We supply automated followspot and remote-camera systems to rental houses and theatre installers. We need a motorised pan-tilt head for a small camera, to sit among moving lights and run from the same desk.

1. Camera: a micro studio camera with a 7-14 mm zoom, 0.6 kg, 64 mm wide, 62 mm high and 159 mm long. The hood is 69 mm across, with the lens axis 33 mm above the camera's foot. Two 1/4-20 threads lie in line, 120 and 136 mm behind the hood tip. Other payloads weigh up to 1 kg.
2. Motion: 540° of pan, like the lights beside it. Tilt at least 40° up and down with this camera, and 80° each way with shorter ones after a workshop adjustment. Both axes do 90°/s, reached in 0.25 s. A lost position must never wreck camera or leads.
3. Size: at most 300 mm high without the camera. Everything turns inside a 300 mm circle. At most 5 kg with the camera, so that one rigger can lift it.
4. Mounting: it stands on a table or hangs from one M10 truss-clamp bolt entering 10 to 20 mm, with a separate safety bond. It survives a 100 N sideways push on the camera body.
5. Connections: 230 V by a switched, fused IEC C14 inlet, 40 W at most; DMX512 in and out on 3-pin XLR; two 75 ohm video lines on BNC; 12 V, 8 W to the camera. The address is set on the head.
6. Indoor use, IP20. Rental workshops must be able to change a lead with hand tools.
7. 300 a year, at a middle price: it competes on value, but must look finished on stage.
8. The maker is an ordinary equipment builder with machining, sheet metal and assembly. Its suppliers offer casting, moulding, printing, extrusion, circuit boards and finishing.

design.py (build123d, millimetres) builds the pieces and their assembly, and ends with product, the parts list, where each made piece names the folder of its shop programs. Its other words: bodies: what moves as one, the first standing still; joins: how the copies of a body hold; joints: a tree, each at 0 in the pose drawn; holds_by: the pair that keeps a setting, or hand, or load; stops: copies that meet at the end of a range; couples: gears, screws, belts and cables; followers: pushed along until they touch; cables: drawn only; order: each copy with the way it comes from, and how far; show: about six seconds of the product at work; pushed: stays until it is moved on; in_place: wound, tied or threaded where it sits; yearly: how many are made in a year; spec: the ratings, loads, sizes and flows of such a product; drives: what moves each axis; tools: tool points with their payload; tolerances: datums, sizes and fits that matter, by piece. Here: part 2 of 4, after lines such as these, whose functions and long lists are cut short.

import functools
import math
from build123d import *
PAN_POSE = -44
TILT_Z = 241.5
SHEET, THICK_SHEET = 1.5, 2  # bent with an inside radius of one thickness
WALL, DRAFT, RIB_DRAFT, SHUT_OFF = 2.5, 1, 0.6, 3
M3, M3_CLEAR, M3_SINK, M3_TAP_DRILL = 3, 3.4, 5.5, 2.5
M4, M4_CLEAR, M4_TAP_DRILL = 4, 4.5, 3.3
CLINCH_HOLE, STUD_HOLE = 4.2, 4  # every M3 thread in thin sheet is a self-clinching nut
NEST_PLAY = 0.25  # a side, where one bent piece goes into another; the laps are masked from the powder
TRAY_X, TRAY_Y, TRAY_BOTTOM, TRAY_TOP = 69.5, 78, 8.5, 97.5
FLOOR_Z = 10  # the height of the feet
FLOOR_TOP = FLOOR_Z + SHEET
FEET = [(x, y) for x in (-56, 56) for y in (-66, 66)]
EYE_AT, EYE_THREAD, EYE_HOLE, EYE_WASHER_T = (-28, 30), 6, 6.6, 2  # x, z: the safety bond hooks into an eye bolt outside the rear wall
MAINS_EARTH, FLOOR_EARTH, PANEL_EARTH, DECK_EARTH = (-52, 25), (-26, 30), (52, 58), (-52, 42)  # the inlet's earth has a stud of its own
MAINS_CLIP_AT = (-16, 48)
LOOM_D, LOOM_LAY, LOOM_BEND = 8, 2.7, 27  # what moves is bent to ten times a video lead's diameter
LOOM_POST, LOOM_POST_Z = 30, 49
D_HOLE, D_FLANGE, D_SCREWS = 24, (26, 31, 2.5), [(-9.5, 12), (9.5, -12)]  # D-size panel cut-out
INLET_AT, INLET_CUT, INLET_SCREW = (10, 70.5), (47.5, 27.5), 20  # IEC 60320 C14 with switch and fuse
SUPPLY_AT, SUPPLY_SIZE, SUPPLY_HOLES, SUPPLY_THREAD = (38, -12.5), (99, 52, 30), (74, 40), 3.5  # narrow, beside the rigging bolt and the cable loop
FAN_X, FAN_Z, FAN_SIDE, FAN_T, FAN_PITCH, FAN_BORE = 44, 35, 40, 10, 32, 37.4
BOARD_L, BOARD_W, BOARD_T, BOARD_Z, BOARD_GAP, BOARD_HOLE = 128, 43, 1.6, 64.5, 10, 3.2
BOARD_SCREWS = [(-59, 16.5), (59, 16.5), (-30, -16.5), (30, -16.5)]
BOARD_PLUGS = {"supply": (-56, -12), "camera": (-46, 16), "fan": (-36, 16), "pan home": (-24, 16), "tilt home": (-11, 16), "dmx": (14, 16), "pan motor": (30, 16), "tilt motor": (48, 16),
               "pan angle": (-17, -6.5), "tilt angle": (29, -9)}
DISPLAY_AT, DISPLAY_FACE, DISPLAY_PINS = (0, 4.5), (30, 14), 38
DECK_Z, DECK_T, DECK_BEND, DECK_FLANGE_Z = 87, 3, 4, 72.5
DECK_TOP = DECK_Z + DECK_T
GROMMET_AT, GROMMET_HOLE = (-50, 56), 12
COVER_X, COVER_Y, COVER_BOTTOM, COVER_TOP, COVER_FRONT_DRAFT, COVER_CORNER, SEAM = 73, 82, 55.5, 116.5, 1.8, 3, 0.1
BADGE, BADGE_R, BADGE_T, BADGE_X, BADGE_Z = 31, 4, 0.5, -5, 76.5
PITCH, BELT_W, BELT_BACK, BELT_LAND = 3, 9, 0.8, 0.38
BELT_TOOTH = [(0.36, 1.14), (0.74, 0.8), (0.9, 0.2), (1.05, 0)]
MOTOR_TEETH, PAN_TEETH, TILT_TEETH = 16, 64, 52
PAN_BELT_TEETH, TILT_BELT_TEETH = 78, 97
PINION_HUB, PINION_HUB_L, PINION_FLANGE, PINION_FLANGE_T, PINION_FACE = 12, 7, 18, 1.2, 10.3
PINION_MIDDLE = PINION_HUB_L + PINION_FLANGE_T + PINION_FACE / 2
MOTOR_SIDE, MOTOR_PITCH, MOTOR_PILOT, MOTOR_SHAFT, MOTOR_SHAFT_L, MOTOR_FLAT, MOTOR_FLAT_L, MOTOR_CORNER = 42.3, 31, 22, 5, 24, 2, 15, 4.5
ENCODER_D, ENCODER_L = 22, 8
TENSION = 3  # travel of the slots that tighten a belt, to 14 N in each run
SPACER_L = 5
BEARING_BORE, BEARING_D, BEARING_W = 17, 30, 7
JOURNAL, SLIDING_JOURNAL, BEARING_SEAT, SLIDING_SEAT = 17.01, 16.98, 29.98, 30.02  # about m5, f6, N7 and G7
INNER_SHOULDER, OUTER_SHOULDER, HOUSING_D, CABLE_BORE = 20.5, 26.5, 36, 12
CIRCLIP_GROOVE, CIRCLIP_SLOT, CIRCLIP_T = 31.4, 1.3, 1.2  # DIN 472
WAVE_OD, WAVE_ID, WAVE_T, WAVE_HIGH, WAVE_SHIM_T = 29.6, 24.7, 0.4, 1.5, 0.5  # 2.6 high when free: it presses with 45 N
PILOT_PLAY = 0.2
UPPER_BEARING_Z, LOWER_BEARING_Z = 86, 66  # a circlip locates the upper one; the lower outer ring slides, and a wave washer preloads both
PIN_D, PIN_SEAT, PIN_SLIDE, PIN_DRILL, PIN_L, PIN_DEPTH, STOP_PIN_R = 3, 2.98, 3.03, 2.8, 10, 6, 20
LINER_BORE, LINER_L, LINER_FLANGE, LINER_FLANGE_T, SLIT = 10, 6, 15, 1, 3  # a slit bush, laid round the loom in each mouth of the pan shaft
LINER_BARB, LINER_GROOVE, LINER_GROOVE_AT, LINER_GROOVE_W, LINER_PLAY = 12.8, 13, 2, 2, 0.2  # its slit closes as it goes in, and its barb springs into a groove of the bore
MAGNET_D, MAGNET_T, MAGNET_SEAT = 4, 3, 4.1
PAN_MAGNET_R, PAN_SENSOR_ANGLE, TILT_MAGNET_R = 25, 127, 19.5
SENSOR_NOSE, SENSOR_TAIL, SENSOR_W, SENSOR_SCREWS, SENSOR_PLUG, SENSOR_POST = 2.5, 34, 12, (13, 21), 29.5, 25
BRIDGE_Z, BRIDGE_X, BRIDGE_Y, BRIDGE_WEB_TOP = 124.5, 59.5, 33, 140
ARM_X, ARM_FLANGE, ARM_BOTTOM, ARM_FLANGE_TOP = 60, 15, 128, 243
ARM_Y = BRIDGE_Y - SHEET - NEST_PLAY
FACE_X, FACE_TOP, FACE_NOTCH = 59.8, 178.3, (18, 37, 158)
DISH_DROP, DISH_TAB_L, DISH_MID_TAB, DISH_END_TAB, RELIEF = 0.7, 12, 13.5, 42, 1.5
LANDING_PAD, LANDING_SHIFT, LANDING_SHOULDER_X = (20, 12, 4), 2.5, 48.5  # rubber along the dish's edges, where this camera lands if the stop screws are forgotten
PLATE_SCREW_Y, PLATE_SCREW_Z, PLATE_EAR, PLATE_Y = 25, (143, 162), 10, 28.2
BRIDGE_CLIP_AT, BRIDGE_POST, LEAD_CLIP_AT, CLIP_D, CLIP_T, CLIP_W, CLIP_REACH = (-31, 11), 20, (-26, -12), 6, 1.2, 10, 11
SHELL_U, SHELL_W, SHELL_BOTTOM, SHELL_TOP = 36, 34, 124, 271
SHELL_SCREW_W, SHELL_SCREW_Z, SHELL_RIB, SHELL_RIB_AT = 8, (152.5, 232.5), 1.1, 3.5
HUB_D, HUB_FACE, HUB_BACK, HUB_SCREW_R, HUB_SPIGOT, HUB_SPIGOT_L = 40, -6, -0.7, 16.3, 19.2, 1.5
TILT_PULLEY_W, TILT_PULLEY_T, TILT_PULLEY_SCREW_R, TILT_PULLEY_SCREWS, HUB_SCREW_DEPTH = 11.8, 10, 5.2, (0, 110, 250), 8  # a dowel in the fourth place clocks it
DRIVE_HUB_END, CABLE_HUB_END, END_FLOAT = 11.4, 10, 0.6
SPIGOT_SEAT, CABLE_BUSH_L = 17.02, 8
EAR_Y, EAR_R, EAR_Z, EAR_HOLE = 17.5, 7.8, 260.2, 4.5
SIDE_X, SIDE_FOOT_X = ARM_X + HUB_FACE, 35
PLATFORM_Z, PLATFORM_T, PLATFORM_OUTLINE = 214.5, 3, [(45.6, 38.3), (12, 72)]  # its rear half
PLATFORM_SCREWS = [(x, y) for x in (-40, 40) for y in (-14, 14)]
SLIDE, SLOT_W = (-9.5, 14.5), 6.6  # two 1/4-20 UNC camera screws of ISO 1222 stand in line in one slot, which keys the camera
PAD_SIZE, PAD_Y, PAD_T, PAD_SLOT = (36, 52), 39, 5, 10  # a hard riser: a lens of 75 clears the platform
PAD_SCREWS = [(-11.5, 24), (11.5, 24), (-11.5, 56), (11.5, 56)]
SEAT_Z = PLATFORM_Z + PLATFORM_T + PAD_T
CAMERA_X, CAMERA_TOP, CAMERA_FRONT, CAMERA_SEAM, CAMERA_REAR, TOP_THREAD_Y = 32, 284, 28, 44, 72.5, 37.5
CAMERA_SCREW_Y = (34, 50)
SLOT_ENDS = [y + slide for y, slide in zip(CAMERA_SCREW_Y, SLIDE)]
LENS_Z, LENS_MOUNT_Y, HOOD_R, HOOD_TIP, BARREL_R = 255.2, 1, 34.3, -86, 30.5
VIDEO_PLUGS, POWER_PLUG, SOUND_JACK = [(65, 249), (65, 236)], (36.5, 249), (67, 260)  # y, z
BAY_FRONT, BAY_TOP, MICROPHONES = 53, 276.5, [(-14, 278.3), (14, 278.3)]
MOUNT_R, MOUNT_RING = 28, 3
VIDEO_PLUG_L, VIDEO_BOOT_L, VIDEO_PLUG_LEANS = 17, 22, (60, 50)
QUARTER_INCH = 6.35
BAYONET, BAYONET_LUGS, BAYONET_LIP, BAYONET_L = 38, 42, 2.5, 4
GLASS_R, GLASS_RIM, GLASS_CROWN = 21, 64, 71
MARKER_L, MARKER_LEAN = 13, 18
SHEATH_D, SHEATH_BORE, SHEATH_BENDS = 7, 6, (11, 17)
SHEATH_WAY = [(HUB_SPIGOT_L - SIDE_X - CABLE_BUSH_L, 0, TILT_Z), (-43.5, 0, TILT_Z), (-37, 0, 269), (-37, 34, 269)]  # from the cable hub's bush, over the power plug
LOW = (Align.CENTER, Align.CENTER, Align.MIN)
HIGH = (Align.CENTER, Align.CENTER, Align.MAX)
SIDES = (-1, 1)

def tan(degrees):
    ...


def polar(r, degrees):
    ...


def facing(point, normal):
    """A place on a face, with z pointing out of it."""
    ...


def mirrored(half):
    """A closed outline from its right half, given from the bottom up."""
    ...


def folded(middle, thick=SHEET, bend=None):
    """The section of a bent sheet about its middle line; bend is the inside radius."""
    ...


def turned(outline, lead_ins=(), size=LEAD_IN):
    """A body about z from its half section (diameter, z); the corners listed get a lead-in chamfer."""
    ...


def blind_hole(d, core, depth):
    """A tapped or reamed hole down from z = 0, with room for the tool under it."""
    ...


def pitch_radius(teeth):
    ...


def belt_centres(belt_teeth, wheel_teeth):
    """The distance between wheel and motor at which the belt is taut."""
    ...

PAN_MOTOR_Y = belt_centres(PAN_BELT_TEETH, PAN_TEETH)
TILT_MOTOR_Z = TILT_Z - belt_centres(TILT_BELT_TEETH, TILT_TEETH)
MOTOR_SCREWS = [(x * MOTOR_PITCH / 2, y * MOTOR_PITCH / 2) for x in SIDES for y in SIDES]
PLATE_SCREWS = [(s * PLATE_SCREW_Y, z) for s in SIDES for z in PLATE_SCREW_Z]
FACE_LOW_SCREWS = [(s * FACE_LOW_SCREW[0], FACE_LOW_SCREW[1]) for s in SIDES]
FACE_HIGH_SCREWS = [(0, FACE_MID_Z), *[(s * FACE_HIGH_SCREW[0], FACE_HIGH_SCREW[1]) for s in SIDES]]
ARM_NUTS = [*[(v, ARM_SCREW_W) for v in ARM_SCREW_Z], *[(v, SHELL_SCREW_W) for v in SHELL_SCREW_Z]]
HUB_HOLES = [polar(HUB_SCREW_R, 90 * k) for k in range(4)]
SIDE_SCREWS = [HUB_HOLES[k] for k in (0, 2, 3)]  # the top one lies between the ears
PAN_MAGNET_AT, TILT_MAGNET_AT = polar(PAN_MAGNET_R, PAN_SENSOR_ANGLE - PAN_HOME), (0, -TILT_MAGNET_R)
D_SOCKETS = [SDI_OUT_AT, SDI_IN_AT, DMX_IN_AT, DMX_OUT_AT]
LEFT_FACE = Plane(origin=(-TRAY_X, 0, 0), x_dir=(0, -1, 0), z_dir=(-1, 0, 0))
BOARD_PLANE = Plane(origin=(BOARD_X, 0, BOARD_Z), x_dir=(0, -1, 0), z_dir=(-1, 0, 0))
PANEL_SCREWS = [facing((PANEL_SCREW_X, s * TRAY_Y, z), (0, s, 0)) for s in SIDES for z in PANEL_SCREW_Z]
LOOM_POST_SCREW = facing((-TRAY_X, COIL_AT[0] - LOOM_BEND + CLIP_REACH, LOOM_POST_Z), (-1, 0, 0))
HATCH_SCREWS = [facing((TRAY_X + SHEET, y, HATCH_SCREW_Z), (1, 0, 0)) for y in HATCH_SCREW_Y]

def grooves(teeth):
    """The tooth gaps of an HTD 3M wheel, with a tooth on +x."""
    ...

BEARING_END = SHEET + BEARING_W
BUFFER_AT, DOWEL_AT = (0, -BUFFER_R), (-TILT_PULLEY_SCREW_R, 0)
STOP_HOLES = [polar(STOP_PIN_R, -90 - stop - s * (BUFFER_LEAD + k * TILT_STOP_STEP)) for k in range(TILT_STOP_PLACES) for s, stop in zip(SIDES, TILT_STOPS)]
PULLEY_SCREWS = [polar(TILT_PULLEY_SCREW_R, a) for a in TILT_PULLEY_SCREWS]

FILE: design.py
def hub(bore, shoulder, journal, end, holes):
    face = HUB_FACE - HUB_SPIGOT_L
    outline = [(bore, face), (HUB_SPIGOT, face), (HUB_SPIGOT, HUB_FACE), (HUB_D, HUB_FACE), (HUB_D, HUB_BACK), (INNER_SHOULDER, HUB_BACK), (INNER_SHOULDER, shoulder), (journal, shoulder), (journal, end), (bore, end)]
    with BuildPart() as body:
        add(turned(outline, (1, 3, 4, 8, 0, 9) if bore else (1, 3, 4, 8)))
        with Locations(*holes):
            Hole(M3 / 2)
    return body.part


def make_cable_hub():
    """It floats in its bearing, and the camera's leads pass through it."""
    return hub(CABLE_BORE, SHEET - END_FLOAT, SLIDING_JOURNAL, CABLE_HUB_END, HUB_HOLES)


def make_drive_hub():  # it slides into its bearing by hand, and the pulley clamps it there
    with BuildPart() as drive:
        add(hub(0, SHEET, SLIDING_JOURNAL, DRIVE_HUB_END, SIDE_SCREWS))
        with Locations(*[(x, y, DRIVE_HUB_END) for x, y in PULLEY_SCREWS]):
            add(blind_hole(M3, M3_TAP_DRILL, HUB_SCREW_DEPTH), mode=Mode.SUBTRACT)
        with Locations((*DOWEL_AT, DRIVE_HUB_END)):
            add(blind_hole(PIN_SEAT, PIN_DRILL, PIN_DEPTH), mode=Mode.SUBTRACT)
    return drive.part


def tilt_pulley_blank(outside):
    face = TILT_PULLEY_W + TILT_PULLEY_T
    return turned([(0, TILT_PULLEY_W), (SPIGOT_SEAT, TILT_PULLEY_W), (SPIGOT_SEAT, BEARING_END), (INNER_SHOULDER, BEARING_END), (INNER_SHOULDER, TILT_PULLEY_W), (outside, TILT_PULLEY_W), (outside, face), (0, face)], (2,))


def make_tilt_pulley():  # its boss clamps the inner ring of the locating bearing
    face = TILT_PULLEY_W + TILT_PULLEY_T
    with BuildPart() as pulley:
        add(tilt_pulley_blank(2 * (pitch_radius(TILT_TEETH) - BELT_LAND)))
        extrude(grooves(TILT_TEETH), amount=face, dir=(0, 0, 1), mode=Mode.SUBTRACT)
        with Locations(*PULLEY_SCREWS):
            Hole(M3_CLEAR / 2)
        with Locations(DOWEL_AT):
            Hole(PIN_SLIDE / 2)
        with Locations(*STOP_HOLES):
            Hole(M3 / 2)
        with Locations((*TILT_MAGNET_AT, face)):
            Hole(MAGNET_SEAT / 2, MAGNET_T)
    return pulley.part


def make_motor_plate():  # about the motor's axis
    with BuildPart() as plate:
        with BuildSketch():
            RectangleRounded(MOTOR_SIDE - 1, MOTOR_SIDE - 1, 3)
            with Locations(*[(0, z - TILT_MOTOR_Z) for z in PLATE_SCREW_Z]):
                RectangleRounded(2 * PLATE_Y, PLATE_EAR, 2)
            Circle((MOTOR_PILOT + PILOT_PLAY) / 2, mode=Mode.SUBTRACT)
            with Locations(*MOTOR_SCREWS):
                Circle(M3_CLEAR / 2, mode=Mode.SUBTRACT)
            with Locations(*[(u, z - TILT_MOTOR_Z) for u, z in PLATE_SCREWS]):
                SlotCenterToCenter(TENSION, M3_CLEAR, rotation=90, mode=Mode.SUBTRACT)
        extrude(amount=SHEET)
    return plate.part


# ---------------------------------------------------------------- Cradle


def make_cradle_side():
    x, z = SIDE_X - THICK_SHEET / 2, PLATFORM_Z - THICK_SHEET / 2
    with BuildPart() as side:
        with BuildSketch(Plane.XZ):
            add(folded([(SIDE_FOOT_X, z), (x, z), (x, EAR_Z)], THICK_SHEET))
        extrude(amount=EAR_Y + EAR_R, both=True)
        with BuildSketch(Plane.YZ.offset(SIDE_X)):
            with Locations((-EAR_Y, EAR_Z), (EAR_Y, EAR_Z)):
                Circle(EAR_R)
        extrude(amount=-THICK_SHEET)
        with BuildSketch(Plane.YZ.offset(SIDE_X)):
            SlotCenterPoint((0, EAR_Z), (0, TILT_Z), 2 * (EAR_Y - EAR_R))
            with Locations((-EAR_Y, EAR_Z), (EAR_Y, EAR_Z)):
                Circle(EAR_HOLE / 2)
        extrude(amount=-THICK_SHEET, mode=Mode.SUBTRACT)
        with Locations(*[facing((SIDE_X - THICK_SHEET, u, TILT_Z + v), (-1, 0, 0)) for u, v in SIDE_SCREWS]):  # the cones clock the hub without play
            CounterSinkHole(M3_CLEAR / 2, M3_SINK / 2, THICK_SHEET, 90)
        with Locations(*[(sx, sy, PLATFORM_Z) for sx, sy in PLATFORM_SCREWS if sx > 0]):
            Hole(CLINCH_HOLE / 2, THICK_SHEET)
    return side.part


def make_platform():
    with BuildPart() as platform:
        with BuildSketch():
            Polygon(*mirrored([*[(x, -y) for x, y in reversed(PLATFORM_OUTLINE)], *PLATFORM_OUTLINE]), align=None)
            SlotCenterPoint((0, sum(SLOT_ENDS) / 2), (0, SLOT_ENDS[1]), SLOT_W, mode=Mode.SUBTRACT)
        extrude(amount=PLATFORM_T)
        with Locations(*[(x, y, PLATFORM_T) for x, y in PLATFORM_SCREWS], *[facing((x, y, 0), (0, 0, -1)) for x, y in PAD_SCREWS]):
            CounterSinkHole(M3_CLEAR / 2, M3_SINK / 2, counter_sink_angle=90)
    return platform.part


def make_camera_pad():
    with BuildPart() as pad:
        with BuildSketch():
            with Locations((0, PAD_Y)):
                RectangleRounded(*PAD_SIZE, 4)
            SlotCenterPoint((0, SLOT_ENDS[1]), (0, SLOT_ENDS[0]), PAD_SLOT, mode=Mode.SUBTRACT)  # room for the clips that keep the screws captive
        extrude(amount=PAD_T)
        with Locations(*PAD_SCREWS):
            Hole(M3 / 2)
    return pad.part


# ---------------------------------------------------------------- Boards


def make_control_board():
    with BuildPart() as board:
        with BuildSketch():
            Rectangle(BOARD_L, BOARD_W)
        extrude(amount=BOARD_T)
        with Locations(*BOARD_SCREWS):
            Hole(BOARD_HOLE / 2)
    return board.part


def make_home_sensor_board():  # the Hall switch lies at the origin
    with BuildPart() as board:
        with BuildSketch():
            with Locations((-SENSOR_NOSE, 0)):
                Rectangle(SENSOR_NOSE + SENSOR_TAIL, SENSOR_W, align=(Align.MIN, Align.CENTER))
        extrude(amount=BOARD_T)
        with Locations(*[(x, 0) for x in SENSOR_SCREWS]):
            Hole(BOARD_HOLE / 2)
    return board.part


# ---------------------------------------------------------------- Payload: the customer's camera and lens, in the yoke's frame


def bayonet():  # Micro Four Thirds; its three lugs are one ring
    return turned([(0, 0), (BAYONET, 0), (BAYONET, -BAYONET_LIP), (BAYONET_LUGS, -BAYONET_LIP), (BAYONET_LUGS, -BAYONET_L), (0, -BAYONET_L)])


def make_camera():
    middle, height = (CAMERA_TOP + SEAT_Z) / 2, CAMERA_TOP - SEAT_Z
    with BuildPart() as camera:
        with BuildSketch(Plane.XZ.offset(-CAMERA_SEAM)):
            with Locations((0, middle)):
                RectangleRounded(2 * CAMERA_X, height, 5)
        extrude(amount=CAMERA_SEAM - CAMERA_REAR)
        fillet(camera.edges().group_by(Axis.Y)[-1], 3)
        with Locations((0, CAMERA_REAR, middle)):  # battery bay
            Box(38, 10, height, mode=Mode.SUBTRACT)
        for y, corner in ((CAMERA_SEAM, 4), (CAMERA_FRONT, 14)):
            with BuildSketch(Plane.XZ.offset(-y)) as octagon:
                with Locations((0, middle)):
                    Rectangle(2 * CAMERA_X, height)
                chamfer(octagon.vertices(), corner)
                fillet(octagon.vertices(), 4)
        loft(ruled=True)
        with BuildSketch(Plane.XZ.offset(-CAMERA_FRONT)) as front:  # sunk front panel
            with Locations((0, middle)):
                Rectangle(2 * CAMERA_X - 4, height - 4)
            chamfer(front.vertices(), 13)
            fillet(front.vertices(), 3)
        extrude(amount=-1.2, mode=Mode.SUBTRACT)
        with Locations(*[facing((x, CAMERA_FRONT, z), (0, -1, 0)) for x, z in MICROPHONES]):
            Hole(0.7, 3)
        with BuildSketch(Plane.XZ.offset(-CAMERA_SEAM)):  # seam between the two shells
            with Locations((0, middle)):
                Rectangle(2 * CAMERA_X + 2, height + 2)
                RectangleRounded(2 * CAMERA_X - 1, height - 1, 7, mode=Mode.SUBTRACT)
        extrude(amount=0.25, both=True, mode=Mode.SUBTRACT)
        d, length = 2 * MOUNT_R, CAMERA_FRONT + 2 - LENS_MOUNT_Y
        with Locations(facing((0, LENS_MOUNT_Y, LENS_Z), (0, 1, 0))):  # lens mount, with the seam behind its metal ring
            add(turned([(0, 0), (d, 0), (d, MOUNT_RING), (d - 1, MOUNT_RING), (d - 1, MOUNT_RING + 0.5), (d, MOUNT_RING + 0.5), (d, length), (0, length)]))
        with Locations((0, CAMERA_FRONT - 1, LENS_Z + 27)):  # tally lamp
            Box(14, 5, 2.8)
        with BuildSketch(Plane.XZ.offset(-CAMERA_FRONT + 12)):  # lens release and its button
            with Locations((30, LENS_Z - 6)):
                RectangleRounded(12, 22, 2)
        extrude(amount=CAMERA_FRONT - 12 - LENS_MOUNT_Y - 4)
        with BuildSketch(Plane.XZ.offset(-LENS_MOUNT_Y - 4)):
            with Locations((30.5, LENS_Z - 6)):
                RectangleRounded(9, 19, 2)
        extrude(amount=3.5)
        with Locations(facing((0, LENS_MOUNT_Y, LENS_Z), (0, -1, 0))):
            add(bayonet(), mode=Mode.SUBTRACT)
        with BuildSketch(Plane.YZ.offset(CAMERA_X)):  # connector bay
            with Locations((CAMERA_REAR, middle)):
                RectangleRounded(2 * (CAMERA_REAR - BAY_FRONT), 2 * (BAY_TOP - middle), 4)
        extrude(amount=-0.6, mode=Mode.SUBTRACT)
        with BuildSketch(Plane.YZ.offset(CAMERA_X)):  # the seam round it, and the ring of the sound jack
            with Locations((CAMERA_REAR, middle)):
                RectangleRounded(2 * (CAMERA_REAR - BAY_FRONT) + 1.6, 2 * (BAY_TOP - middle) + 1.6, 4.8)
                RectangleRounded(2 * (CAMERA_REAR - BAY_FRONT), 2 * (BAY_TOP - middle), 4, mode=Mode.SUBTRACT)
            with Locations(SOUND_JACK):
                Circle(3.3)
        extrude(amount=-2, mode=Mode.SUBTRACT)
        with BuildSketch(Plane.XY.offset(CAMERA_TOP)):
            with Locations((0, TOP_THREAD_Y)):
                RectangleRounded(16, 10, 1.5)
        extrude(amount=-0.4, mode=Mode.SUBTRACT)
        with Locations((0, TOP_THREAD_Y, CAMERA_TOP), *[facing((0, y, SEAT_Z), (0, 0, -1)) for y in CAMERA_SCREW_Y]):
            Hole(QUARTER_INCH / 2, 6)
        with Locations((0, TOP_THREAD_Y, CAMERA_TOP)):
            CounterSinkHole(QUARTER_INCH / 2, 4.2, 6, 90)
        with Locations((0, 59.5, CAMERA_TOP)):  # battery release, between its two slots
            with GridLocations(0, 6, 1, 2):
                Box(11, 2, 2, mode=Mode.SUBTRACT)
        with Locations(*[facing((CAMERA_X, y, z), (1, 0, 0)) for y, z in (*VIDEO_PLUGS, SOUND_JACK)]):
            Hole(2, 4)
        with Locations((-CAMERA_X, *POWER_PLUG)):
            Box(8, 8, 16, mode=Mode.SUBTRACT)
    return camera.part


def make_lens():  # along z from its mount
    length = LENS_MOUNT_Y - HOOD_TIP
    with BuildPart() as lens:
        with BuildSketch(Plane.XZ):
            with BuildLine():
                Polyline((0, 0), (29, 0), (BARREL_R, 2), (BARREL_R, 11), (BARREL_R - 0.6, 11), (BARREL_R - 0.6, 38), (HOOD_R - 1, 45), (HOOD_R, 56), (HOOD_R, length),
                         (HOOD_R - 1.5, length), (HOOD_R - 2.5, 68), (GLASS_R + 2, GLASS_RIM + 2), (GLASS_R, GLASS_RIM), (GLASS_R, GLASS_RIM - 3), (0, GLASS_RIM - 3), close=True)
            make_face()
        revolve(axis=Axis.Z)
        add(bayonet())
        for start, width in ((12, 14), (29, 8)):  # zoom and focus rings
            with BuildSketch(Plane.XY.offset(start)):
                Polygon(*[polar(BARREL_R + 0.3 - 0.7 * (k % 2), 3 * k) for k in range(120)], align=None)
            extrude(amount=width)
        for turn in (50, 130, 230, 310):  # scallops between the petals of the hood
            with BuildSketch(Plane(origin=(*polar(20, turn - 90), 0), x_dir=(*polar(1, turn), 0), z_dir=(*polar(1, turn - 90), 0))):
                with BuildLine():
                    Spline((-26, length + 0.2), (-12, length - 3), (0, length - 10), (12, length - 3), (26, length + 0.2))
                    Polyline((26, length + 0.2), (26, length + 5), (-26, length + 5), (-26, length + 0.2))
                make_face()
            extrude(amount=20, mode=Mode.SUBTRACT)
    return lens.part


def make_front_glass():
    with BuildPart() as glass:
        with BuildSketch(Plane.XZ):
            with BuildLine():
                TangentArc((0, GLASS_CROWN), (GLASS_R, GLASS_RIM), tangent=(1, 0))
                Polyline((GLASS_R, GLASS_RIM), (GLASS_R, GLASS_RIM - 3), (0, GLASS_RIM - 3), (0, GLASS_CROWN))
            make_face()
        revolve(axis=Axis.Z)
    return glass.part


# ---------------------------------------------------------------- Bought parts

FAN_AT = Plane(origin=(FAN_X, TRAY_Y - SHEET, FAN_Z), x_dir=(1, 0, 0), z_dir=(0, -1, 0)).location
FOOT_SEAT, INLET_T, PLUG_HEIGHT, TERMINAL_T, LOCKNUT_T = 2.8, 3, 7, 0.75, 5
CAMERA_SCREW_L, CAMERA_SCREW_NECK, NECK_D, E_CLIP_T = 12.7, (2.5, 7.9), 4, 0.7
LEAD_PLUG_L, BOOT_DEPTH, BOOT_WALL = 12, 35, 1.2
LOCK_WASHER_T, SPRING_WASHER_T, M3_NUT_T, M4_NUT_T = 0.5, 0.8, 2.4, 3.2


def with_cross(screw, top, span):
    with BuildPart() as head:
        add(screw)
        for turn in (0, 90):
            with BuildSketch(Plane.XZ.rotated((0, 0, turn + 20))):
                Polygon((-span / 2, top + 0.1), (-span / 8, top - span / 2), (span / 8, top - span / 2), (span / 2, top + 0.1), align=None)
            extrude(amount=span / 9, both=True, mode=Mode.SUBTRACT)
    return head.part


def pan_head_screw(d, length, flange=0):
    """ISO 7045; with a flange, DIN 967."""
    head_d, head_h = {M3: (5.6, 2.4), M4: (8, 3.1)}[d]
    with BuildPart() as screw:
        Cylinder(head_d / 2, head_h, align=LOW)
        fillet(screw.edges().sort_by(Axis.Z)[-1], 0.55 * head_h)
        if flange:
            Cylinder(flange / 2, 0.7, align=LOW)
        Cylinder(d / 2, length, align=HIGH)
        chamfer(screw.edges().sort_by(Axis.Z)[0], 0.12 * d)
    return with_cross(screw.part, head_h, d)


def countersunk_screw(length):  # M3, with the undercut head that thin sheet takes
    return with_cross(turned([(0, 0), (M3_SINK, 0), (M3, (M3 - M3_SINK) / 2), (M3, -length), (0, -length)], (3,)), 0, M3)


def make_hexagon_screw():  # M3 x 8, with a flange that bridges a slot
    with BuildPart() as screw:
        with BuildSketch():
            RegularPolygon(2.75, 6, major_radius=False)
        extrude(amount=3)
        add(turned([(0, 0.7), (7, 0.7), (7, 0), (M3, 0), (M3, -8), (0, -8)], (4,)))
    return screw.part


def button_head_screw(d, length):  # ISO 7380
    head_d, head_h, key = {M3: (5.7, 1.65, 2), M4: (7.6, 2.2, 2.5)}[d]
    with BuildPart() as screw:
        with BuildSketch(Plane.XZ):
            with BuildLine():
                Polyline((0.4 * d, head_h), (0, head_h), (0, -length), (d / 2, -length), (d / 2, 0), (head_d / 2, 0), (head_d / 2, 0.15 * head_h))
                RadiusArc((head_d / 2, 0.15 * head_h), (0.4 * d, head_h), -d)
            make_face()
        revolve(axis=Axis.Z)
        chamfer(screw.edges().sort_by(Axis.Z)[0], 0.12 * d)
        with BuildSketch(Plane.XY.offset(head_h)):
            RegularPolygon(key / 2, 6, major_radius=False)
        extrude(amount=-0.6 * head_h, mode=Mode.SUBTRACT)
    return screw.part


def make_clinch_nut():
    return turned([(M3, -0.9), (CLINCH_HOLE, -0.9), (CLINCH_HOLE, 0), (6.3, 0), (6.3, 1.5), (M3, 1.5)])


def make_grommet():
    neck, barb = GROMMET_HOLE - 0.1, -DECK_T - 0.2
    with BuildPart() as grommet:
        add(turned([(9.5, 1.6), (14.3, 1.6), (14.3, 0), (neck, 0), (neck, barb), (GROMMET_HOLE + 0.8, barb), (neck - 0.6, -8), (9.5, -8)], (0, 1)))
        with PolarLocations(GROMMET_HOLE / 2, 4):
            Box(4, 1.5, 8, align=HIGH, mode=Mode.SUBTRACT)
    return grommet.part


def make_set_screw():  # ISO 4026 M3 x 4
    with BuildPart() as screw:
        add(turned([(0, 0), (M3, 0), (M3, -4), (0, -4)], (2,)))
        with BuildSketch():
            RegularPolygon(0.75, 6, major_radius=False)
        extrude(amount=-1.5, mode=Mode.SUBTRACT)
    return screw.part


def ring(bore, outside, length):
    with BuildPart() as tube:
        Cylinder(outside / 2, length, align=LOW)
        Hole(bore / 2)
    return tube.part


def bearing_ring(seat, race, balls):  # the balls are a ridge on the inner ring, which runs in the outer ring's groove
    middle = BEARING_W / 2
    return turned([(seat, 0), (race, 0), (race, middle - 1.5), (balls, middle - 1), (balls, middle + 1), (race, middle + 1.5), (race, BEARING_W), (seat, BEARING_W)], (0, 7), 0.3)


def hexagon(across, length, bore):
    with BuildPart() as body:
        with BuildSketch():
            RegularPolygon(across / 2, 6, major_radius=False)
        extrude(amount=length)
        Hole(bore / 2)
    return body.part


def make_dowel():  # ISO 8734
    return turned([(0, 0), (PIN_D, 0), (PIN_D, PIN_L), (0, PIN_L)], (1, 2))

def make_magnet():
    return turned([(0, 0), (MAGNET_D, 0), (MAGNET_D, MAGNET_T), (0, MAGNET_T)])


def clinch_stud(length):  # M4, with a flush head
    return turned([(0, 0), (M4, 0), (M4, length), (0, length)], (2,))


def make_earth_terminal():
    with BuildPart() as terminal:
        with BuildSketch():
            Circle(4)
            Rectangle(8, 4, align=(Align.MIN, Align.CENTER))
            Circle(2.15, mode=Mode.SUBTRACT)
        extrude(amount=TERMINAL_T)
        with Locations(facing((7, 0, 2.2), (1, 0, 0))):
            Cylinder(2.15, 10, align=LOW)
    return terminal.part


def make_toothed_washer():  # DIN 6797 A 4.3
    with BuildPart() as washer:
        add(ring(4.3, 8, LOCK_WASHER_T))
        with PolarLocations(4, 8):
            Box(1.8, 1, LOCK_WASHER_T, align=LOW, mode=Mode.SUBTRACT)
    return washer.part


def make_foot():
    return turned([(3.3, 0), (15, 0), (12.5, -FLOOR_Z), (6.8, -FLOOR_Z), (6.8, -FOOT_SEAT), (3.3, -FOOT_SEAT)], (2,))


def make_landing_pad():  # z = 0 is stuck to the dish, and y = 0 is the outside of the face plate, over whose edge the rubber gives
    length, width, thick = LANDING_PAD
    edge = (Align.CENTER, Align.MAX, Align.MIN)
    with BuildPart() as pad:
        Box(length, width, thick, align=edge)
        Box(length, SHEET + PILOT_PLAY, DISH_DROP, align=edge, mode=Mode.SUBTRACT)
    return pad.part


def make_locknut():  # DIN 981 KM3
    with BuildPart() as nut:
        add(turned([(BEARING_BORE, 0), (28, 0), (28, LOCKNUT_T - 1.2), (24, LOCKNUT_T), (BEARING_BORE, LOCKNUT_T)]))
        with PolarLocations(14, 4):
            Box(4, 4, LOCKNUT_T, align=LOW, mode=Mode.SUBTRACT)
    return nut.part


def make_circlip():  # DIN 472 30 x 1.2
    with BuildPart() as clip:
        with BuildSketch():
            Circle(CIRCLIP_GROOVE / 2)
            with Locations((0, -0.6)):
                Circle(CIRCLIP_GROOVE / 2 - 2.4, mode=Mode.SUBTRACT)
            with Locations((-4.9, -12.4), (4.9, -12.4)):
                Circle(2.2)
                Circle(1, mode=Mode.SUBTRACT)
            Rectangle(5.5, CIRCLIP_GROOVE, align=(Align.CENTER, Align.MAX), mode=Mode.SUBTRACT)
        extrude(amount=CIRCLIP_T)
    return clip.part


def make_wave_washer():
    wave = (WAVE_HIGH - WAVE_T) / 2
    rims = [Edge.make_spline([(*polar(d / 2, a), wave + wave * math.cos(math.radians(3 * a))) for a in range(0, 360, 10)], periodic=True) for d in (WAVE_ID, WAVE_OD)]
    with BuildPart() as washer:
        extrude(Face.make_surface_from_curves(*rims), amount=WAVE_T, dir=(0, 0, 1))
    return washer.part


def make_shaft_liner():
    neck, catch, ramp = CABLE_BORE - 0.1, -LINER_GROOVE_AT - LINER_PLAY, -LINER_GROOVE_AT - LINER_GROOVE_W + LINER_PLAY
    with BuildPart() as liner:
        add(turned([(LINER_BORE, LINER_FLANGE_T), (LINER_FLANGE, LINER_FLANGE_T), (LINER_FLANGE, 0), (neck, 0), (neck, catch), (LINER_BARB, catch), (neck, ramp),
                    (neck, -LINER_L), (LINER_BORE, -LINER_L)], (0, 7)))
        Box(LINER_FLANGE, SLIT, 3 * LINER_L, align=(Align.MIN, Align.CENTER, Align.CENTER), mode=Mode.SUBTRACT)
    return liner.part


def make_eye_bolt():  # after DIN 580
    with BuildPart() as bolt:
        add(turned([(0, -13), (EYE_THREAD, -13), (EYE_THREAD, 0), (20, 0), (20, 2.7), (4.5, 6), (0, 6)], (1,)))
        with Locations(Location((0, 0, 18), (90, 0, 0))):
            Torus(14, 4)
    return bolt.part


def make_eye_nut():  # ISO 7040 M6
    with BuildPart() as nut:
        add(hexagon(10, 5.2, EYE_THREAD))
        with Locations((0, 0, 5.2)):
            add(turned([(EYE_THREAD, 0), (9.4, 0), (8, 1.8), (EYE_THREAD, 1.8)]))
    return nut.part


def make_e_clip():  # DIN 6799 4
    with BuildPart() as clip:
        with BuildSketch():
            Circle(4.5)
            Circle(NECK_D / 2, mode=Mode.SUBTRACT)
            Rectangle(3.34, 5, align=(Align.CENTER, Align.MAX), mode=Mode.SUBTRACT)
        extrude(amount=E_CLIP_T)
    return clip.part


def motor_block(top, length):
    with BuildPart() as block:
        with Locations((0, 0, top)):
            Box(MOTOR_SIDE, MOTOR_SIDE, length, align=HIGH)
        chamfer(block.edges().filter_by(Axis.Z), MOTOR_CORNER)
    return block.part


def motor_caps(length):
    with BuildPart() as caps:
        add([motor_block(0, 8), motor_block(9 - length, 9)])
        Cylinder(MOTOR_PILOT / 2, 2, align=LOW)
        with Locations((0, 0, 2)):
            Hole(MOTOR_SHAFT / 2 + 0.1, 9)
        with Locations(*MOTOR_SCREWS):
            Hole(M3 / 2, 4.5)
        with Locations((0, -MOTOR_SIDE / 2, 5.4 - length)):  # where the leads come out
            Box(6.3, 4, 3.4, mode=Mode.SUBTRACT)
    return caps.part


def motor_stator(length):
    return motor_block(-8, length - 17)


def motor_encoder(length):  # under a round cap on the motor's back, it reads a magnet on the shaft's rear end
    return turned([(0, -length), (ENCODER_D, -length), (ENCODER_D, -length - ENCODER_L), (0, -length - ENCODER_L)], (2,), 1)


def make_motor_shaft():
    with BuildPart() as shaft:
        add(turned([(0, -6.8), (MOTOR_SHAFT, -6.8), (MOTOR_SHAFT, MOTOR_SHAFT_L), (0, MOTOR_SHAFT_L)], (2,)))
        with Locations((0, MOTOR_FLAT, MOTOR_SHAFT_L - MOTOR_FLAT_L)):
            Box(MOTOR_SHAFT, MOTOR_SHAFT, MOTOR_SHAFT_L, align=(Align.CENTER, Align.MIN, Align.MIN), mode=Mode.SUBTRACT)
    return shaft.part


SET_SCREWS = [facing((0, 0, PINION_HUB_L / 2), way) for way in ((1, 0, 0), (0, 1, 0))]


def make_motor_pulley():
    tips = pitch_radius(MOTOR_TEETH) - BELT_LAND
    with BuildPart() as pulley:
        Cylinder(PINION_HUB / 2, PINION_HUB_L, align=LOW)
        with Locations((0, 0, PINION_HUB_L), (0, 0, PINION_HUB_L + PINION_FLANGE_T + PINION_FACE)):
            Cylinder(PINION_FLANGE / 2, PINION_FLANGE_T, align=LOW)
        with BuildSketch(Plane.XY.offset(PINION_HUB_L + PINION_FLANGE_T)):
            Circle(tips)
            add(grooves(MOTOR_TEETH), rotation=180 / MOTOR_TEETH, mode=Mode.SUBTRACT)
        extrude(amount=PINION_FACE)
        Hole(MOTOR_SHAFT / 2)
        with Locations(*SET_SCREWS):
            Cylinder(M3 / 2, PINION_HUB, align=LOW, mode=Mode.SUBTRACT)
    return pulley.part


def belt_layout(belt_teeth, wheel_teeth, wheel_turn):
    """The wheel at the origin, turned so far, and the motor on +x: the lean of the runs, their length, and how far along the belt its first tooth lies."""
    big, centres = pitch_radius(wheel_teeth), belt_centres(belt_teeth, wheel_teeth)
    lean = math.asin((big - pitch_radius(MOTOR_TEETH)) / centres)
    return lean, centres * math.cos(lean), (big * (math.pi / 2 - lean - math.radians(wheel_turn)) - PITCH / 2) % PITCH


def pinion_phase(belt_teeth, wheel_teeth, wheel_turn):
    """The turn that brings a motor pulley's grooves under the belt's teeth."""
    lean, run, first = belt_layout(belt_teeth, wheel_teeth, wheel_turn)
    return math.degrees(math.pi / 2 - lean - (first - run) % PITCH / pitch_radius(MOTOR_TEETH))


def belt(belt_teeth, wheel_teeth, wheel_turn):
    big, small, centres = pitch_radius(wheel_teeth), pitch_radius(MOTOR_TEETH), belt_centres(belt_teeth, wheel_teeth)
    lean, run, first = belt_layout(belt_teeth, wheel_teeth, wheel_turn)
    sin, cos, wrap = math.sin(lean), math.cos(lean), small * (math.pi - 2 * lean)

    def point(s, out):
        s %= belt_teeth * PITCH
        if s < run:
            return (big + out) * sin + s * cos, (big + out) * cos - s * sin
        if s < run + wrap:
            turn = math.pi / 2 - lean - (s - run) / small
            return centres + (small + out) * math.cos(turn), (small + out) * math.sin(turn)
        if s < 2 * run + wrap:
            return centres + (small + out) * sin - (s - run - wrap) * cos, -(small + out) * cos - (s - run - wrap) * sin
        turn = lean - math.pi / 2 - (s - 2 * run - wrap) / big
        return (big + out) * math.cos(turn), (big + out) * math.sin(turn)

    tooth = [(-u, depth) for u, depth in reversed(BELT_TOOTH)] + BELT_TOOTH
    inside = Wire.make_polygon([point(first + k * PITCH + u, -BELT_LAND - depth) for k in range(belt_teeth) for u, depth in tooth])
    a, b, c, d = (point(s, BELT_BACK) for s in (0, run, run + wrap, 2 * run + wrap))
    with BuildPart() as loop:
        with BuildLine() as back:
            Line(a, b)
            ThreePointArc(b, (centres + small + BELT_BACK, 0), c)
            Line(c, d)
            ThreePointArc(d, (-big - BELT_BACK, 0), a)
        extrude(Pos(0, 0, -BELT_W / 2) * Face(back.wire(), [inside]), amount=BELT_W, dir=(0, 0, 1))
    return loop.part


SUPPLY_TERMINALS = [(SUPPLY_SIZE[0] / 2 - 8.5, 19 - 9.5 * k, 19.5) for k in range(5)]  # live, neutral, earth, 0 V, 24 V


def make_power_supply():
    length, width, height = SUPPLY_SIZE
    with BuildPart() as supply:
        Box(length, width, 1.5, align=LOW)
        with Locations((-8.5, 0)):
            Box(length - 17, width, height, align=LOW)
        with Locations((length / 2 - 9.5, 0)):
            Box(15, 49, 17, align=LOW)
            with GridLocations(0, 9.5, 1, 6):
                Box(15, 1.5, 25, align=LOW)
            with Locations((0, 0, 25)):  # clip-on cover over the terminals
                Box(15, 49, 1, align=LOW)
        with Locations(*SUPPLY_TERMINALS):
            Cylinder(3.3, 2.5, align=HIGH)
        with BuildSketch(Plane.XY.offset(height)):
            with Locations((-8.5, 0)):
                with GridLocations(8, 8, 8, 5):
                    Circle(2.5)
        extrude(amount=-1, mode=Mode.SUBTRACT)
        with GridLocations(*SUPPLY_HOLES, 2, 2):
            Cylinder(M3 / 2, SUPPLY_THREAD, align=LOW, mode=Mode.SUBTRACT)
    return supply.part


INLET_PINS, INLET_TABS, INLET_DEPTH = [(-7, -15.5), (7, -15.5), (0, -11.5)], [(x, y) for y in (17.5, 10.5) for x in (-4, 4)], 24


def make_mains_inlet():
    with BuildPart() as inlet:
        with BuildSketch():
            RectangleRounded(31, 51.5, 2)
            Polygon(*mirrored([(15.5, -24), (INLET_SCREW + 4.4, -2.5), (INLET_SCREW + 4.4, 2.5), (15.5, 24)]), align=None)
        extrude(amount=INLET_T)
        with BuildSketch():
            RectangleRounded(INLET_CUT[1] - 0.4, INLET_CUT[0] - 0.4, 2.3)
        extrude(amount=-INLET_DEPTH)
        with BuildSketch(Plane.XY.offset(INLET_T)):
            Polygon(*mirrored([(12.3, -21.8), (12.3, -10.2), (7.3, -5.2)]), align=None)
        extrude(amount=-16.5, mode=Mode.SUBTRACT)
        with Locations(*[(x, y, INLET_T - 17) for x, y in INLET_PINS]):
            Box(2, 4, 15.5, align=LOW)
        with Locations(*[(x, y, -INLET_DEPTH) for x, y in INLET_PINS + INLET_TABS]):
            Box(0.8, 4.8, 8, align=HIGH)
        with Locations((0, 14, INLET_T)):
            Box(19.2, 13, 8, mode=Mode.SUBTRACT)
        with BuildSketch(Plane.XY.offset(INLET_T)):  # fuse drawer
            Rectangle(24, 8)
            Rectangle(23, 7, mode=Mode.SUBTRACT)
        extrude(amount=-1.5, mode=Mode.SUBTRACT)
        with Locations(*[(s * INLET_SCREW, 0, INLET_T) for s in SIDES]):
            CounterSinkHole(M3_CLEAR / 2, M3_SINK / 2, counter_sink_angle=90)
    return inlet.part


BOOT_GRIP = [size - 0.44 for size in reversed(INLET_CUT)]


def make_inlet_boot():  # it covers the inlet's tabs and links
    with BuildPart() as boot:
        with BuildSketch(Plane.XY.offset(-SHEET)):
            RectangleRounded(*[size + 2 * BOOT_WALL for size in BOOT_GRIP], 2.3 + BOOT_WALL)
        extrude(amount=SHEET - BOOT_DEPTH)
        with BuildSketch():
            RectangleRounded(*BOOT_GRIP, 2.3)
        extrude(amount=BOOT_WALL - BOOT_DEPTH, mode=Mode.SUBTRACT)
        with BuildSketch(Plane.XZ):  # the sleeved leads leave at its end
            with Locations((0, -INLET_DEPTH - 6)):
                SlotOverall(14, 5)
        extrude(amount=-INLET_CUT[0], mode=Mode.SUBTRACT)
    return boot.part


def make_boot_tie():  # drawn tight round the boot
    tight = [size + 2 * BOOT_WALL - 0.4 for size in BOOT_GRIP]
    with BuildPart() as tie:
        with BuildSketch(Plane.XY.offset(-INLET_DEPTH / 2)):
            RectangleRounded(*[size + 2 for size in tight], 3.1 + BOOT_WALL)
            with Locations((0, -tight[1] / 2)):
                Rectangle(4.5, 4, align=(Align.CENTER, Align.MAX))
            RectangleRounded(*tight, 2.1 + BOOT_WALL, mode=Mode.SUBTRACT)
        extrude(amount=2.5)
    return tie.part


def make_mains_rocker():
    with BuildPart() as rocker:
        with BuildSketch(Plane.XZ.offset(-14)):
            Polygon((-8.8, INLET_T - 4), (8.8, INLET_T - 4), (8.8, INLET_T + 2), (0, INLET_T + 0.6), (-8.8, INLET_T + 0.3), align=None)
        extrude(amount=6.3, both=True)
    return rocker.part


SOCKET_DEPTH, SOCKET_LIP, XLR_PINS = 19, 4.5, [(-4, 0), (4, 0), (0, -4)]


def d_socket(well):
    """A D-size panel shell."""
    with BuildPart() as shell:
        with BuildSketch():
            RectangleRounded(*D_FLANGE[:2], 3)
        extrude(amount=D_FLANGE[2])
        add(turned([(0, -SOCKET_DEPTH), (D_HOLE - 0.4, -SOCKET_DEPTH), (D_HOLE - 0.4, SOCKET_LIP), (20, SOCKET_LIP), (20, -well), (0, -well)]))
        with Locations(*[(u, v, D_FLANGE[2]) for u, v in D_SCREWS]):
            CounterSinkHole(M3_CLEAR / 2, M3_SINK / 2, counter_sink_angle=90)
    return shell.part


def make_video_socket():
    with BuildPart() as socket:
        add(d_socket(11))
        with Locations((0, 0, -11)):
            add(ring(8.2, 9.6, 14))
            Cylinder(1, 12, align=LOW)
        with Locations(Location((0, 0, -1), (0, 90, 0))):  # bayonet studs
            Cylinder(1, 11.5)
        with Locations((0, 0, -SOCKET_DEPTH)):
            Cylinder(2.5, 4, align=HIGH)
    return socket.part


def make_video_lead_plug():  # small enough to pass both pivots
    return turned([(4.96, 0), (7, 0), (7, 7), (4.5, LEAD_PLUG_L), (0, LEAD_PLUG_L), (0, 4), (4.96, 4)])


def xlr_socket(female):
    with BuildPart() as socket:
        add(d_socket(14))
        if female:
            with Locations((0, 0, -14)):
                Cylinder(7.8, 16.5, align=LOW)
            with Locations((0, 13, D_FLANGE[2])):  # latch
                Box(8, 3, 3.5, align=LOW)
        with Locations(*[(x, y, -14) for x, y in XLR_PINS]):
            Cylinder(1.2, 16.5 if female else 12, align=LOW, mode=Mode.SUBTRACT if female else Mode.ADD)
        with Locations(*[(x, y, -SOCKET_DEPTH) for x, y in XLR_PINS]):
            Cylinder(1.2, 4, align=HIGH)
    return socket.part


def make_fan_frame():
    with BuildPart() as frame:
        with BuildSketch():
            RectangleRounded(FAN_SIDE, FAN_SIDE, 3)
            Circle(FAN_BORE / 2, mode=Mode.SUBTRACT)
            with GridLocations(FAN_PITCH, FAN_PITCH, 2, 2):
                Circle(1.75, mode=Mode.SUBTRACT)
        extrude(amount=FAN_T)
        with BuildSketch(Plane.XY.offset(FAN_T)):
            Circle(10.5)
            with PolarLocations(14.5, 4):
                Rectangle(10, 2.5)
        extrude(amount=-2)
        with Locations((0, 0, FAN_T - 2)):
            Cylinder(3, 4, align=HIGH)
    return frame.part


def make_fan_rotor():
    with BuildPart() as rotor:
        add(turned([(0, 1), (21, 1), (21, FAN_T - 2.4), (6.1, FAN_T - 2.4), (6.1, FAN_T - 6.1), (0, FAN_T - 6.1)]))
        with PolarLocations(13.6, 7):
            with Locations(Location((0, 0, 4.3), (40, 0, 0))):
                Box(8.4, 8, 0.8)
    return rotor.part


def make_display():
    with BuildPart() as display:
        with Locations((-DISPLAY_PINS / 2, 0), (DISPLAY_PINS / 2, 0)):  # pin headers
            Box(2.5, 10.2, 2.5, align=LOW)
        with Locations((0, 0, 2.5)):
            Box(42, 24, 1.6, align=LOW)
            Box(*DISPLAY_FACE, BOARD_GAP + SHEET - 2.7, align=LOW)
        with BuildSketch(Plane.XY.offset(BOARD_GAP + SHEET - 0.2)):
            with GridLocations(7.3, 0, 4, 1):
                Rectangle(5, 9.2)
                with GridLocations(0, 4.1, 1, 2):
                    Rectangle(3, 3.1, mode=Mode.SUBTRACT)
        extrude(amount=-0.2, mode=Mode.SUBTRACT)
    return display.part


def make_button():
    with BuildPart() as button:
        Box(6, 6, 3.5, align=LOW)
        Cylinder(1.75, 13, align=LOW)
    return button.part


def p_clip(d):
    """It opens to go round its leads; its screw is at the origin and they run along y."""
    with BuildPart() as clip:
        with BuildSketch(Plane.XZ):
            with Locations((-CLIP_REACH, d / 2 + CLIP_T)):
                Circle(d / 2 + CLIP_T)
            with Locations((-CLIP_REACH, 0)):
                Rectangle(CLIP_REACH + CLIP_W / 2, 2 * CLIP_T, align=(Align.MIN, Align.MIN))
            with Locations((-CLIP_REACH, d / 2 + CLIP_T)):
                Circle(d / 2, mode=Mode.SUBTRACT)
        extrude(amount=CLIP_W / 2, both=True)
        Hole(M3_CLEAR / 2)
    return clip.part


def make_camera_screw():  # 1/4-20 UNC; its neck runs in an E-clip, so that it draws back but stays
    start, end = CAMERA_SCREW_NECK
    with BuildPart() as screw:
        with BuildSketch():
            Polygon(*[polar(7 - 0.5 * (k % 2), 7.5 * k) for k in range(48)], align=None)
        extrude(amount=4)
        add(turned([(0, 0), (QUARTER_INCH, 0), (QUARTER_INCH, -start), (NECK_D, -start), (NECK_D, -end), (QUARTER_INCH, -end), (QUARTER_INCH, -CAMERA_SCREW_L), (0, -CAMERA_SCREW_L)], (6,)))
        with Locations((0, 0, 4)):
            Box(14, 1.8, 3, mode=Mode.SUBTRACT)
    return screw.part


def make_video_plug():  # its lead leaves along +y
    with BuildPart() as plug:
        add(turned([(0, -4), (4.04, -4), (4.04, 0), (7.6, 0), (7.6, 6), (6.4, 6), (6.4, 8), (7.6, 8), (7.6, 11), (6, 11), (6, 12.5), (8.4, 12.5), (8.4, VIDEO_PLUG_L + 4), (0, VIDEO_PLUG_L + 4)], (1, 12)))
        with BuildSketch(Plane.XY.offset(1)):  # knurled ring
            Polygon(*[polar(4.2 - 0.3 * (k % 2), 7.5 * k) for k in range(48)], align=None)
        extrude(amount=4.5)
        with Locations(facing((0, 0, VIDEO_PLUG_L), (0, 1, 0))):
            Cylinder(2.8, 5, align=LOW)
    return plug.part


def make_plug_boot():
    with BuildPart() as boot:
        with Locations(facing((0, 0, VIDEO_PLUG_L), (0, 1, 0))):
            add(turned([(0, 5), (6, 5), (6, VIDEO_BOOT_L - 10), (3.8, VIDEO_BOOT_L - 9), (3.8, VIDEO_BOOT_L), (0, VIDEO_BOOT_L)]))
    return boot.part


def make_power_plug():  # a 15-way D-sub in a metal hood
    with BuildPart() as plug:
        Box(8.04, 16.04, 4, align=HIGH)
        Box(14, 30, 19, align=LOW)
        chamfer(plug.edges().group_by(Axis.Z)[-1], 1.5)
    return plug.part


def sheath_way():
    return FilletPolyline(*SHEATH_WAY, radius=SHEATH_BENDS)


def make_lead_sheath():  # round the camera's three leads
    path = sheath_way()
    with BuildPart() as sheath:
        with BuildSketch(Plane(origin=SHEATH_WAY[0], z_dir=(1, 0, 0))):
            Circle(SHEATH_D / 2)
            Circle(SHEATH_BORE / 2, mode=Mode.SUBTRACT)
        sweep(path=path)
    return sheath.part


# ---------------------------------------------------------------- Places

YOKE = Rot(0, 0, PAN_POSE)
HALF_TURN, FLIP = Rot(0, 0, 180), Rot(180, 0, 0)
RIGHT, LEFT = (YOKE * turn * Plane.YZ.offset(ARM_X).location for turn in (Location(), HALF_TURN))
RIGHT_AXIS, LEFT_AXIS = RIGHT * Pos(0, TILT_Z), LEFT * Pos(0, TILT_Z)
FACES = [YOKE * turn * Plane.XZ.offset(BRIDGE_Y + SHEET).location for turn in (Location(), HALF_TURN)]
DISH_SLOPE = math.degrees(math.atan2(FACE_TOP - FACE_NOTCH[2], FACE_NOTCH[1] - FACE_NOTCH[0]))
SLOPE_SEATS = [Pos(s * (FACE_NOTCH[0] + FACE_NOTCH[1]) / 2, 0, (FACE_NOTCH[2] + FACE_TOP - SHEET) / 2) * Rot(0, -s * DISH_SLOPE, 0) * Pos(s * LANDING_SHIFT, 0, SHEET / 2) for s in SIDES]
LANDINGS = [YOKE * turn * Pos(0, BRIDGE_Y + SHEET, -DISH_DROP) * seat  # the hood lands at the front, the body and the video plugs at the rear
            for turn, level in ((HALF_TURN, Pos(0, 0, FACE_NOTCH[2])), (Location(), Pos(LANDING_SHOULDER_X, 0, FACE_TOP))) for seat in (level, *SLOPE_SEATS)]
PANEL = LEFT_FACE.location
BOARD = BOARD_PLANE.location
INLET = PANEL * Pos(-INLET_AT[0], INLET_AT[1]) * Rot(0, 0, 90)
SDI_OUT, SDI_IN, DMX_IN, DMX_OUT = (PANEL * Pos(-y, z) for y, z in D_SOCKETS)
SUPPLY = Pos(*SUPPLY_AT, FLOOR_TOP) * Rot(0, 0, 90)
ON_MAINS, ON_FLOOR = Pos(*MAINS_EARTH, FLOOR_TOP), Pos(*FLOOR_EARTH, FLOOR_TOP)
ON_PANEL, ON_DECK = PANEL * Pos(-PANEL_EARTH[0], PANEL_EARTH[1], -SHEET) * FLIP, Pos(*DECK_EARTH, DECK_Z) * FLIP
EARTH_TERMINALS = [ON_MAINS * Rot(0, 0, 90), *[ON_FLOOR * Pos(0, 0, k * TERMINAL_T) * Rot(0, 0, turn) for k, turn in enumerate((20, -160, 125))], ON_PANEL * Rot(0, 0, 90), ON_DECK]
EARTH_WASHERS = [seat * Pos(0, 0, count * TERMINAL_T) for seat, count in ((ON_MAINS, 1), (ON_FLOOR, 3), (ON_PANEL, 1), (ON_DECK, 1))]
EYE = Plane(origin=(EYE_AT[0], TRAY_Y, EYE_AT[1]), x_dir=(0, 0, 1), z_dir=(0, 1, 0)).location
LEAD_PLUGS = [place * Pos(0, 0, -SOCKET_DEPTH) * FLIP for place in (SDI_OUT, SDI_IN)]
FRONT = Plane(origin=(BADGE_X, -COVER_Y + (BADGE_Z - COVER_BOTTOM) * tan(COVER_FRONT_DRAFT), BADGE_Z), x_dir=(1, 0, 0), z_dir=(0, -1, tan(COVER_FRONT_DRAFT))).location

PAN_MOTOR_Z, PAN_PINION_Z = DECK_Z - SHEET, DECK_Z + 6  # one of the pinion's set screws bears on the shaft's flat, 2 from its end
PAN_MOTOR = Pos(0, PAN_MOTOR_Y, PAN_MOTOR_Z) * Rot(0, 0, 90)
PAN_BELT = Pos(0, 0, PAN_PINION_Z + PINION_MIDDLE) * Rot(0, 0, 90)
PAN_ROTOR = PAN_MOTOR * Rot(0, 0, pinion_phase(PAN_BELT_TEETH, PAN_TEETH, PAN_POSE - 90))
PAN_PINION = PAN_ROTOR * Pos(0, 0, PAN_PINION_Z - PAN_MOTOR_Z)
PAN_SENSOR = Rot(0, 0, PAN_SENSOR_ANGLE) * Pos(PAN_MAGNET_R, 0, DECK_TOP + SPACER_L)
PAN_BEARINGS = [Pos(0, 0, z) for z in (UPPER_BEARING_Z, LOWER_BEARING_Z)]

TILT_MOTOR_W, TILT_BELT_W = SHEET + SPACER_L, TILT_PULLEY_W + TILT_PULLEY_T / 2
MOTOR_PLATE = RIGHT * Pos(0, TILT_MOTOR_Z, TILT_MOTOR_W)
TILT_MOTOR = MOTOR_PLATE * Rot(0, 0, -90)
TILT_BELT = RIGHT_AXIS * Pos(0, 0, TILT_BELT_W) * Rot(0, 0, -90)
TILT_ROTOR = MOTOR_PLATE * Rot(0, 0, pinion_phase(TILT_BELT_TEETH, TILT_TEETH, 90) - 90)
TILT_PINION = TILT_ROTOR * Pos(0, 0, TILT_BELT_W + PINION_MIDDLE - TILT_MOTOR_W) * Rot(0, 180, 0)
TILT_SENSOR = RIGHT_AXIS * Pos(0, -TILT_MAGNET_R, SHEET + SENSOR_POST + BOARD_T) * Rot(0, 0, -90) * FLIP
TILT_BEARINGS = [axis * Pos(0, 0, SHEET) for axis in (LEFT_AXIS, RIGHT_AXIS)]
BRIDGE_CLIP = YOKE * Pos(*BRIDGE_CLIP_AT, BRIDGE_Z + SHEET + BRIDGE_POST) * Rot(0, 0, 90)
LEAD_CLIP = YOKE * Pos(*LEAD_CLIP_AT, BRIDGE_Z + SHEET) * Rot(0, 0, 90)
MAINS_CLIP = Pos(*MAINS_CLIP_AT, FLOOR_TOP) * Rot(0, 0, -90)
LOOM_CLIP = Plane(origin=LOOM_POST_SCREW.position, x_dir=(0, 1, 0), z_dir=(1, 0, 0)).offset(SHEET + LOOM_POST).location  # its screw faces the hatch
CLINCH_NUTS = [  # the piece, and the face that each is pressed into
    *[("Floor plate-1", Pos(x, y, FLOOR_TOP)) for x, y in FEET], ("Floor plate-1", Pos(*MAINS_CLIP_AT, FLOOR_Z) * FLIP),
    *[("Tray wall-1", place * Pos(0, 0, -2 * SHEET) * FLIP) for place in HATCH_SCREWS],
    *[("Connector panel-1", place * Pos(0, 0, -2 * SHEET - NEST_PLAY) * FLIP) for place in PANEL_SCREWS],
    ("Bridge-1", YOKE * Pos(*LEAD_CLIP_AT, BRIDGE_Z) * FLIP),
    *[(piece, face * Pos(x, z, -2 * SHEET) * FLIP) for piece, holes in (("Bridge-1", FACE_LOW_SCREWS), ("Bridge top-1", FACE_HIGH_SCREWS)) for face in FACES for x, z in holes],
    *[(piece, side * facing((s * (ARM_Y - SHEET), v, w), (-s, 0, 0))) for piece, side in (("Arm-1", LEFT), ("Arm-2", RIGHT)) for s in SIDES for v, w in ARM_NUTS],
    *[("Cradle side-2" if x > 0 else "Cradle side-1", YOKE * Pos(x, y, PLATFORM_Z - THICK_SHEET) * FLIP) for x, y in PLATFORM_SCREWS]]
SHELL_SCREWS = [arm * facing((s * (SHELL_U - (SHELL_SCREW_W - 3.5) * tan(DRAFT)), v, SHELL_SCREW_W), (s, 0, 0)) for arm in (LEFT, RIGHT) for s in SIDES for v in SHELL_SCREW_Z]
VIDEO_PLUG_PLACES = [YOKE * Plane(origin=(CAMERA_X, y, z), x_dir=(0, 1, 0), z_dir=(1, 0, 0)).location * Rot(0, 0, -lean) for (y, z), lean in zip(VIDEO_PLUGS, VIDEO_PLUG_LEANS)]
LENS = YOKE * Plane.XZ.offset(-LENS_MOUNT_Y).location * Pos(0, LENS_Z)
MARKERS = [place * facing((0, VIDEO_BOOT_L + 0.6, VIDEO_PLUG_L), (0, 1, -tan(MARKER_LEAN))) for place in VIDEO_PLUG_PLACES]
POWER_PLUG_PLACE = YOKE * Plane(origin=(-CAMERA_X, *POWER_PLUG), x_dir=(0, -1, 0), z_dir=(-1, 0, 0)).location


def at(place, *point):
    """A point of a placed piece, in the product's frame."""
    return [round(v, 3) for v in (place * Pos(*point)).position]


def way(place, *direction):
    return [round(v, 4) for v in (place * Pos(*direction)).position - place.position]


def copies(name, first, last=None):
    return [f"{name}-{k}" for k in (range(first, last + 1) if last else range(1, first + 1))]


def thread(start, end, d=M3, pitch=0.5, male=False):
    return {"male": male, "d": d, "pitch": pitch, "from": list(start), "to": list(end)}


def put(names, direction, travel=30):
    return {"put": [names] if isinstance(names, str) else names, "from": list(direction), "travel": travel}


# ---------------------------------------------------------------- Cables

ORIGIN = Location()
COAX, FLEX, WIRE, FINE_CABLE, FINE_WIRE, PIN_PITCH = 2.6, 2.6, 2.2, 2, 1.3, 2.5
PHASES = list(zip(SIDES, ("red plastic", "blue plastic")))
MAINS_COLOURS, EARTH_COLOUR = ("brown plastic", "blue plastic"), "#8fb52a plastic"
LOOM_PLACES = [(0, 0), *[polar(LOOM_LAY, 60 * k - 30) for k in range(6)]]  # the camera's supply, the video leads on the outside of the bends, and the tilt drive's four
STRAND_R = LOOM_LAY / math.sqrt(3)
STRANDS = [*[(a - STRAND_R, b) for a, b in LOOM_PLACES[:3]], *[polar(STRAND_R, 45 + 90 * k) for k in range(4)]]  # in the yoke they part, into three and four
ARM_LOOP_X, CLIP_MIDDLE = -ARM_X - 1, CLIP_D / 2 + CLIP_T
BRIDGE_RUN_Z = BRIDGE_Z + SHEET + BRIDGE_POST + CLIP_MIDDLE


def route(body, place, *points):
    return [[body, at(place, *p)] for p in points]


def lead_end(body, place, point, direction):
    return [[body, at(place, *point), way(place, *direction)]]


def into_board(plug, aside=0):
    u, v = BOARD_PLUGS[plug]
    return lead_end("base", BOARD, (u + aside, v, BOARD_T + PLUG_HEIGHT), (0, 0, -1))


def from_board(plug, aside=0):
    u, v = BOARD_PLUGS[plug]
    return lead_end("base", BOARD, (u + aside, v, BOARD_T + PLUG_HEIGHT), (0, 0, 1))


def into_supply(k):
    x, y, z = SUPPLY_TERMINALS[k]
    return lead_end("base", SUPPLY, (x + 14, y, z + 3), (-1, 0, 0)) + lead_end("base", SUPPLY, (x, y, z + WIRE / 2), (-1, 0, 0))


def from_supply(k):
    x, y, z = SUPPLY_TERMINALS[k]
    return lead_end("base", SUPPLY, (x, y, z + WIRE / 2), (1, 0, 0))


def on_tab(tab):
    """A flag receptacle on one of the inlet's tabs."""
    return lead_end("base", INLET, (*tab, -INLET_DEPTH - 6), (0, 1, 0))


def out_of_boot(aside):
    return lead_end("base", INLET, (aside, INLET_CUT[0] / 2 + 2, -INLET_DEPTH - 6), (0, 1, 0))


def through_clip(body, clip, aside):
    return [point for s in SIDES for point in lead_end(body, clip, (aside - CLIP_REACH, s * CLIP_W / 2, CLIP_MIDDLE), (0, 1, 0))]


def from_terminal(k):
    return lead_end("base", EARTH_TERMINALS[k], (17, 0, 2.2), (1, 0, 0))


def into_terminal(k):
    return lead_end("base", EARTH_TERMINALS[k], (17, 0, 2.2), (-1, 0, 0))


def station(point, direction, side=(0, 0, 1)):
    """A place on a bundle's way: z points along its leads, and x as nearly to one side as it can."""
    ahead = Vector(direction).normalized()
    return Plane(origin=point, x_dir=Vector(side) - ahead * ahead.dot(Vector(side)), z_dir=ahead).location
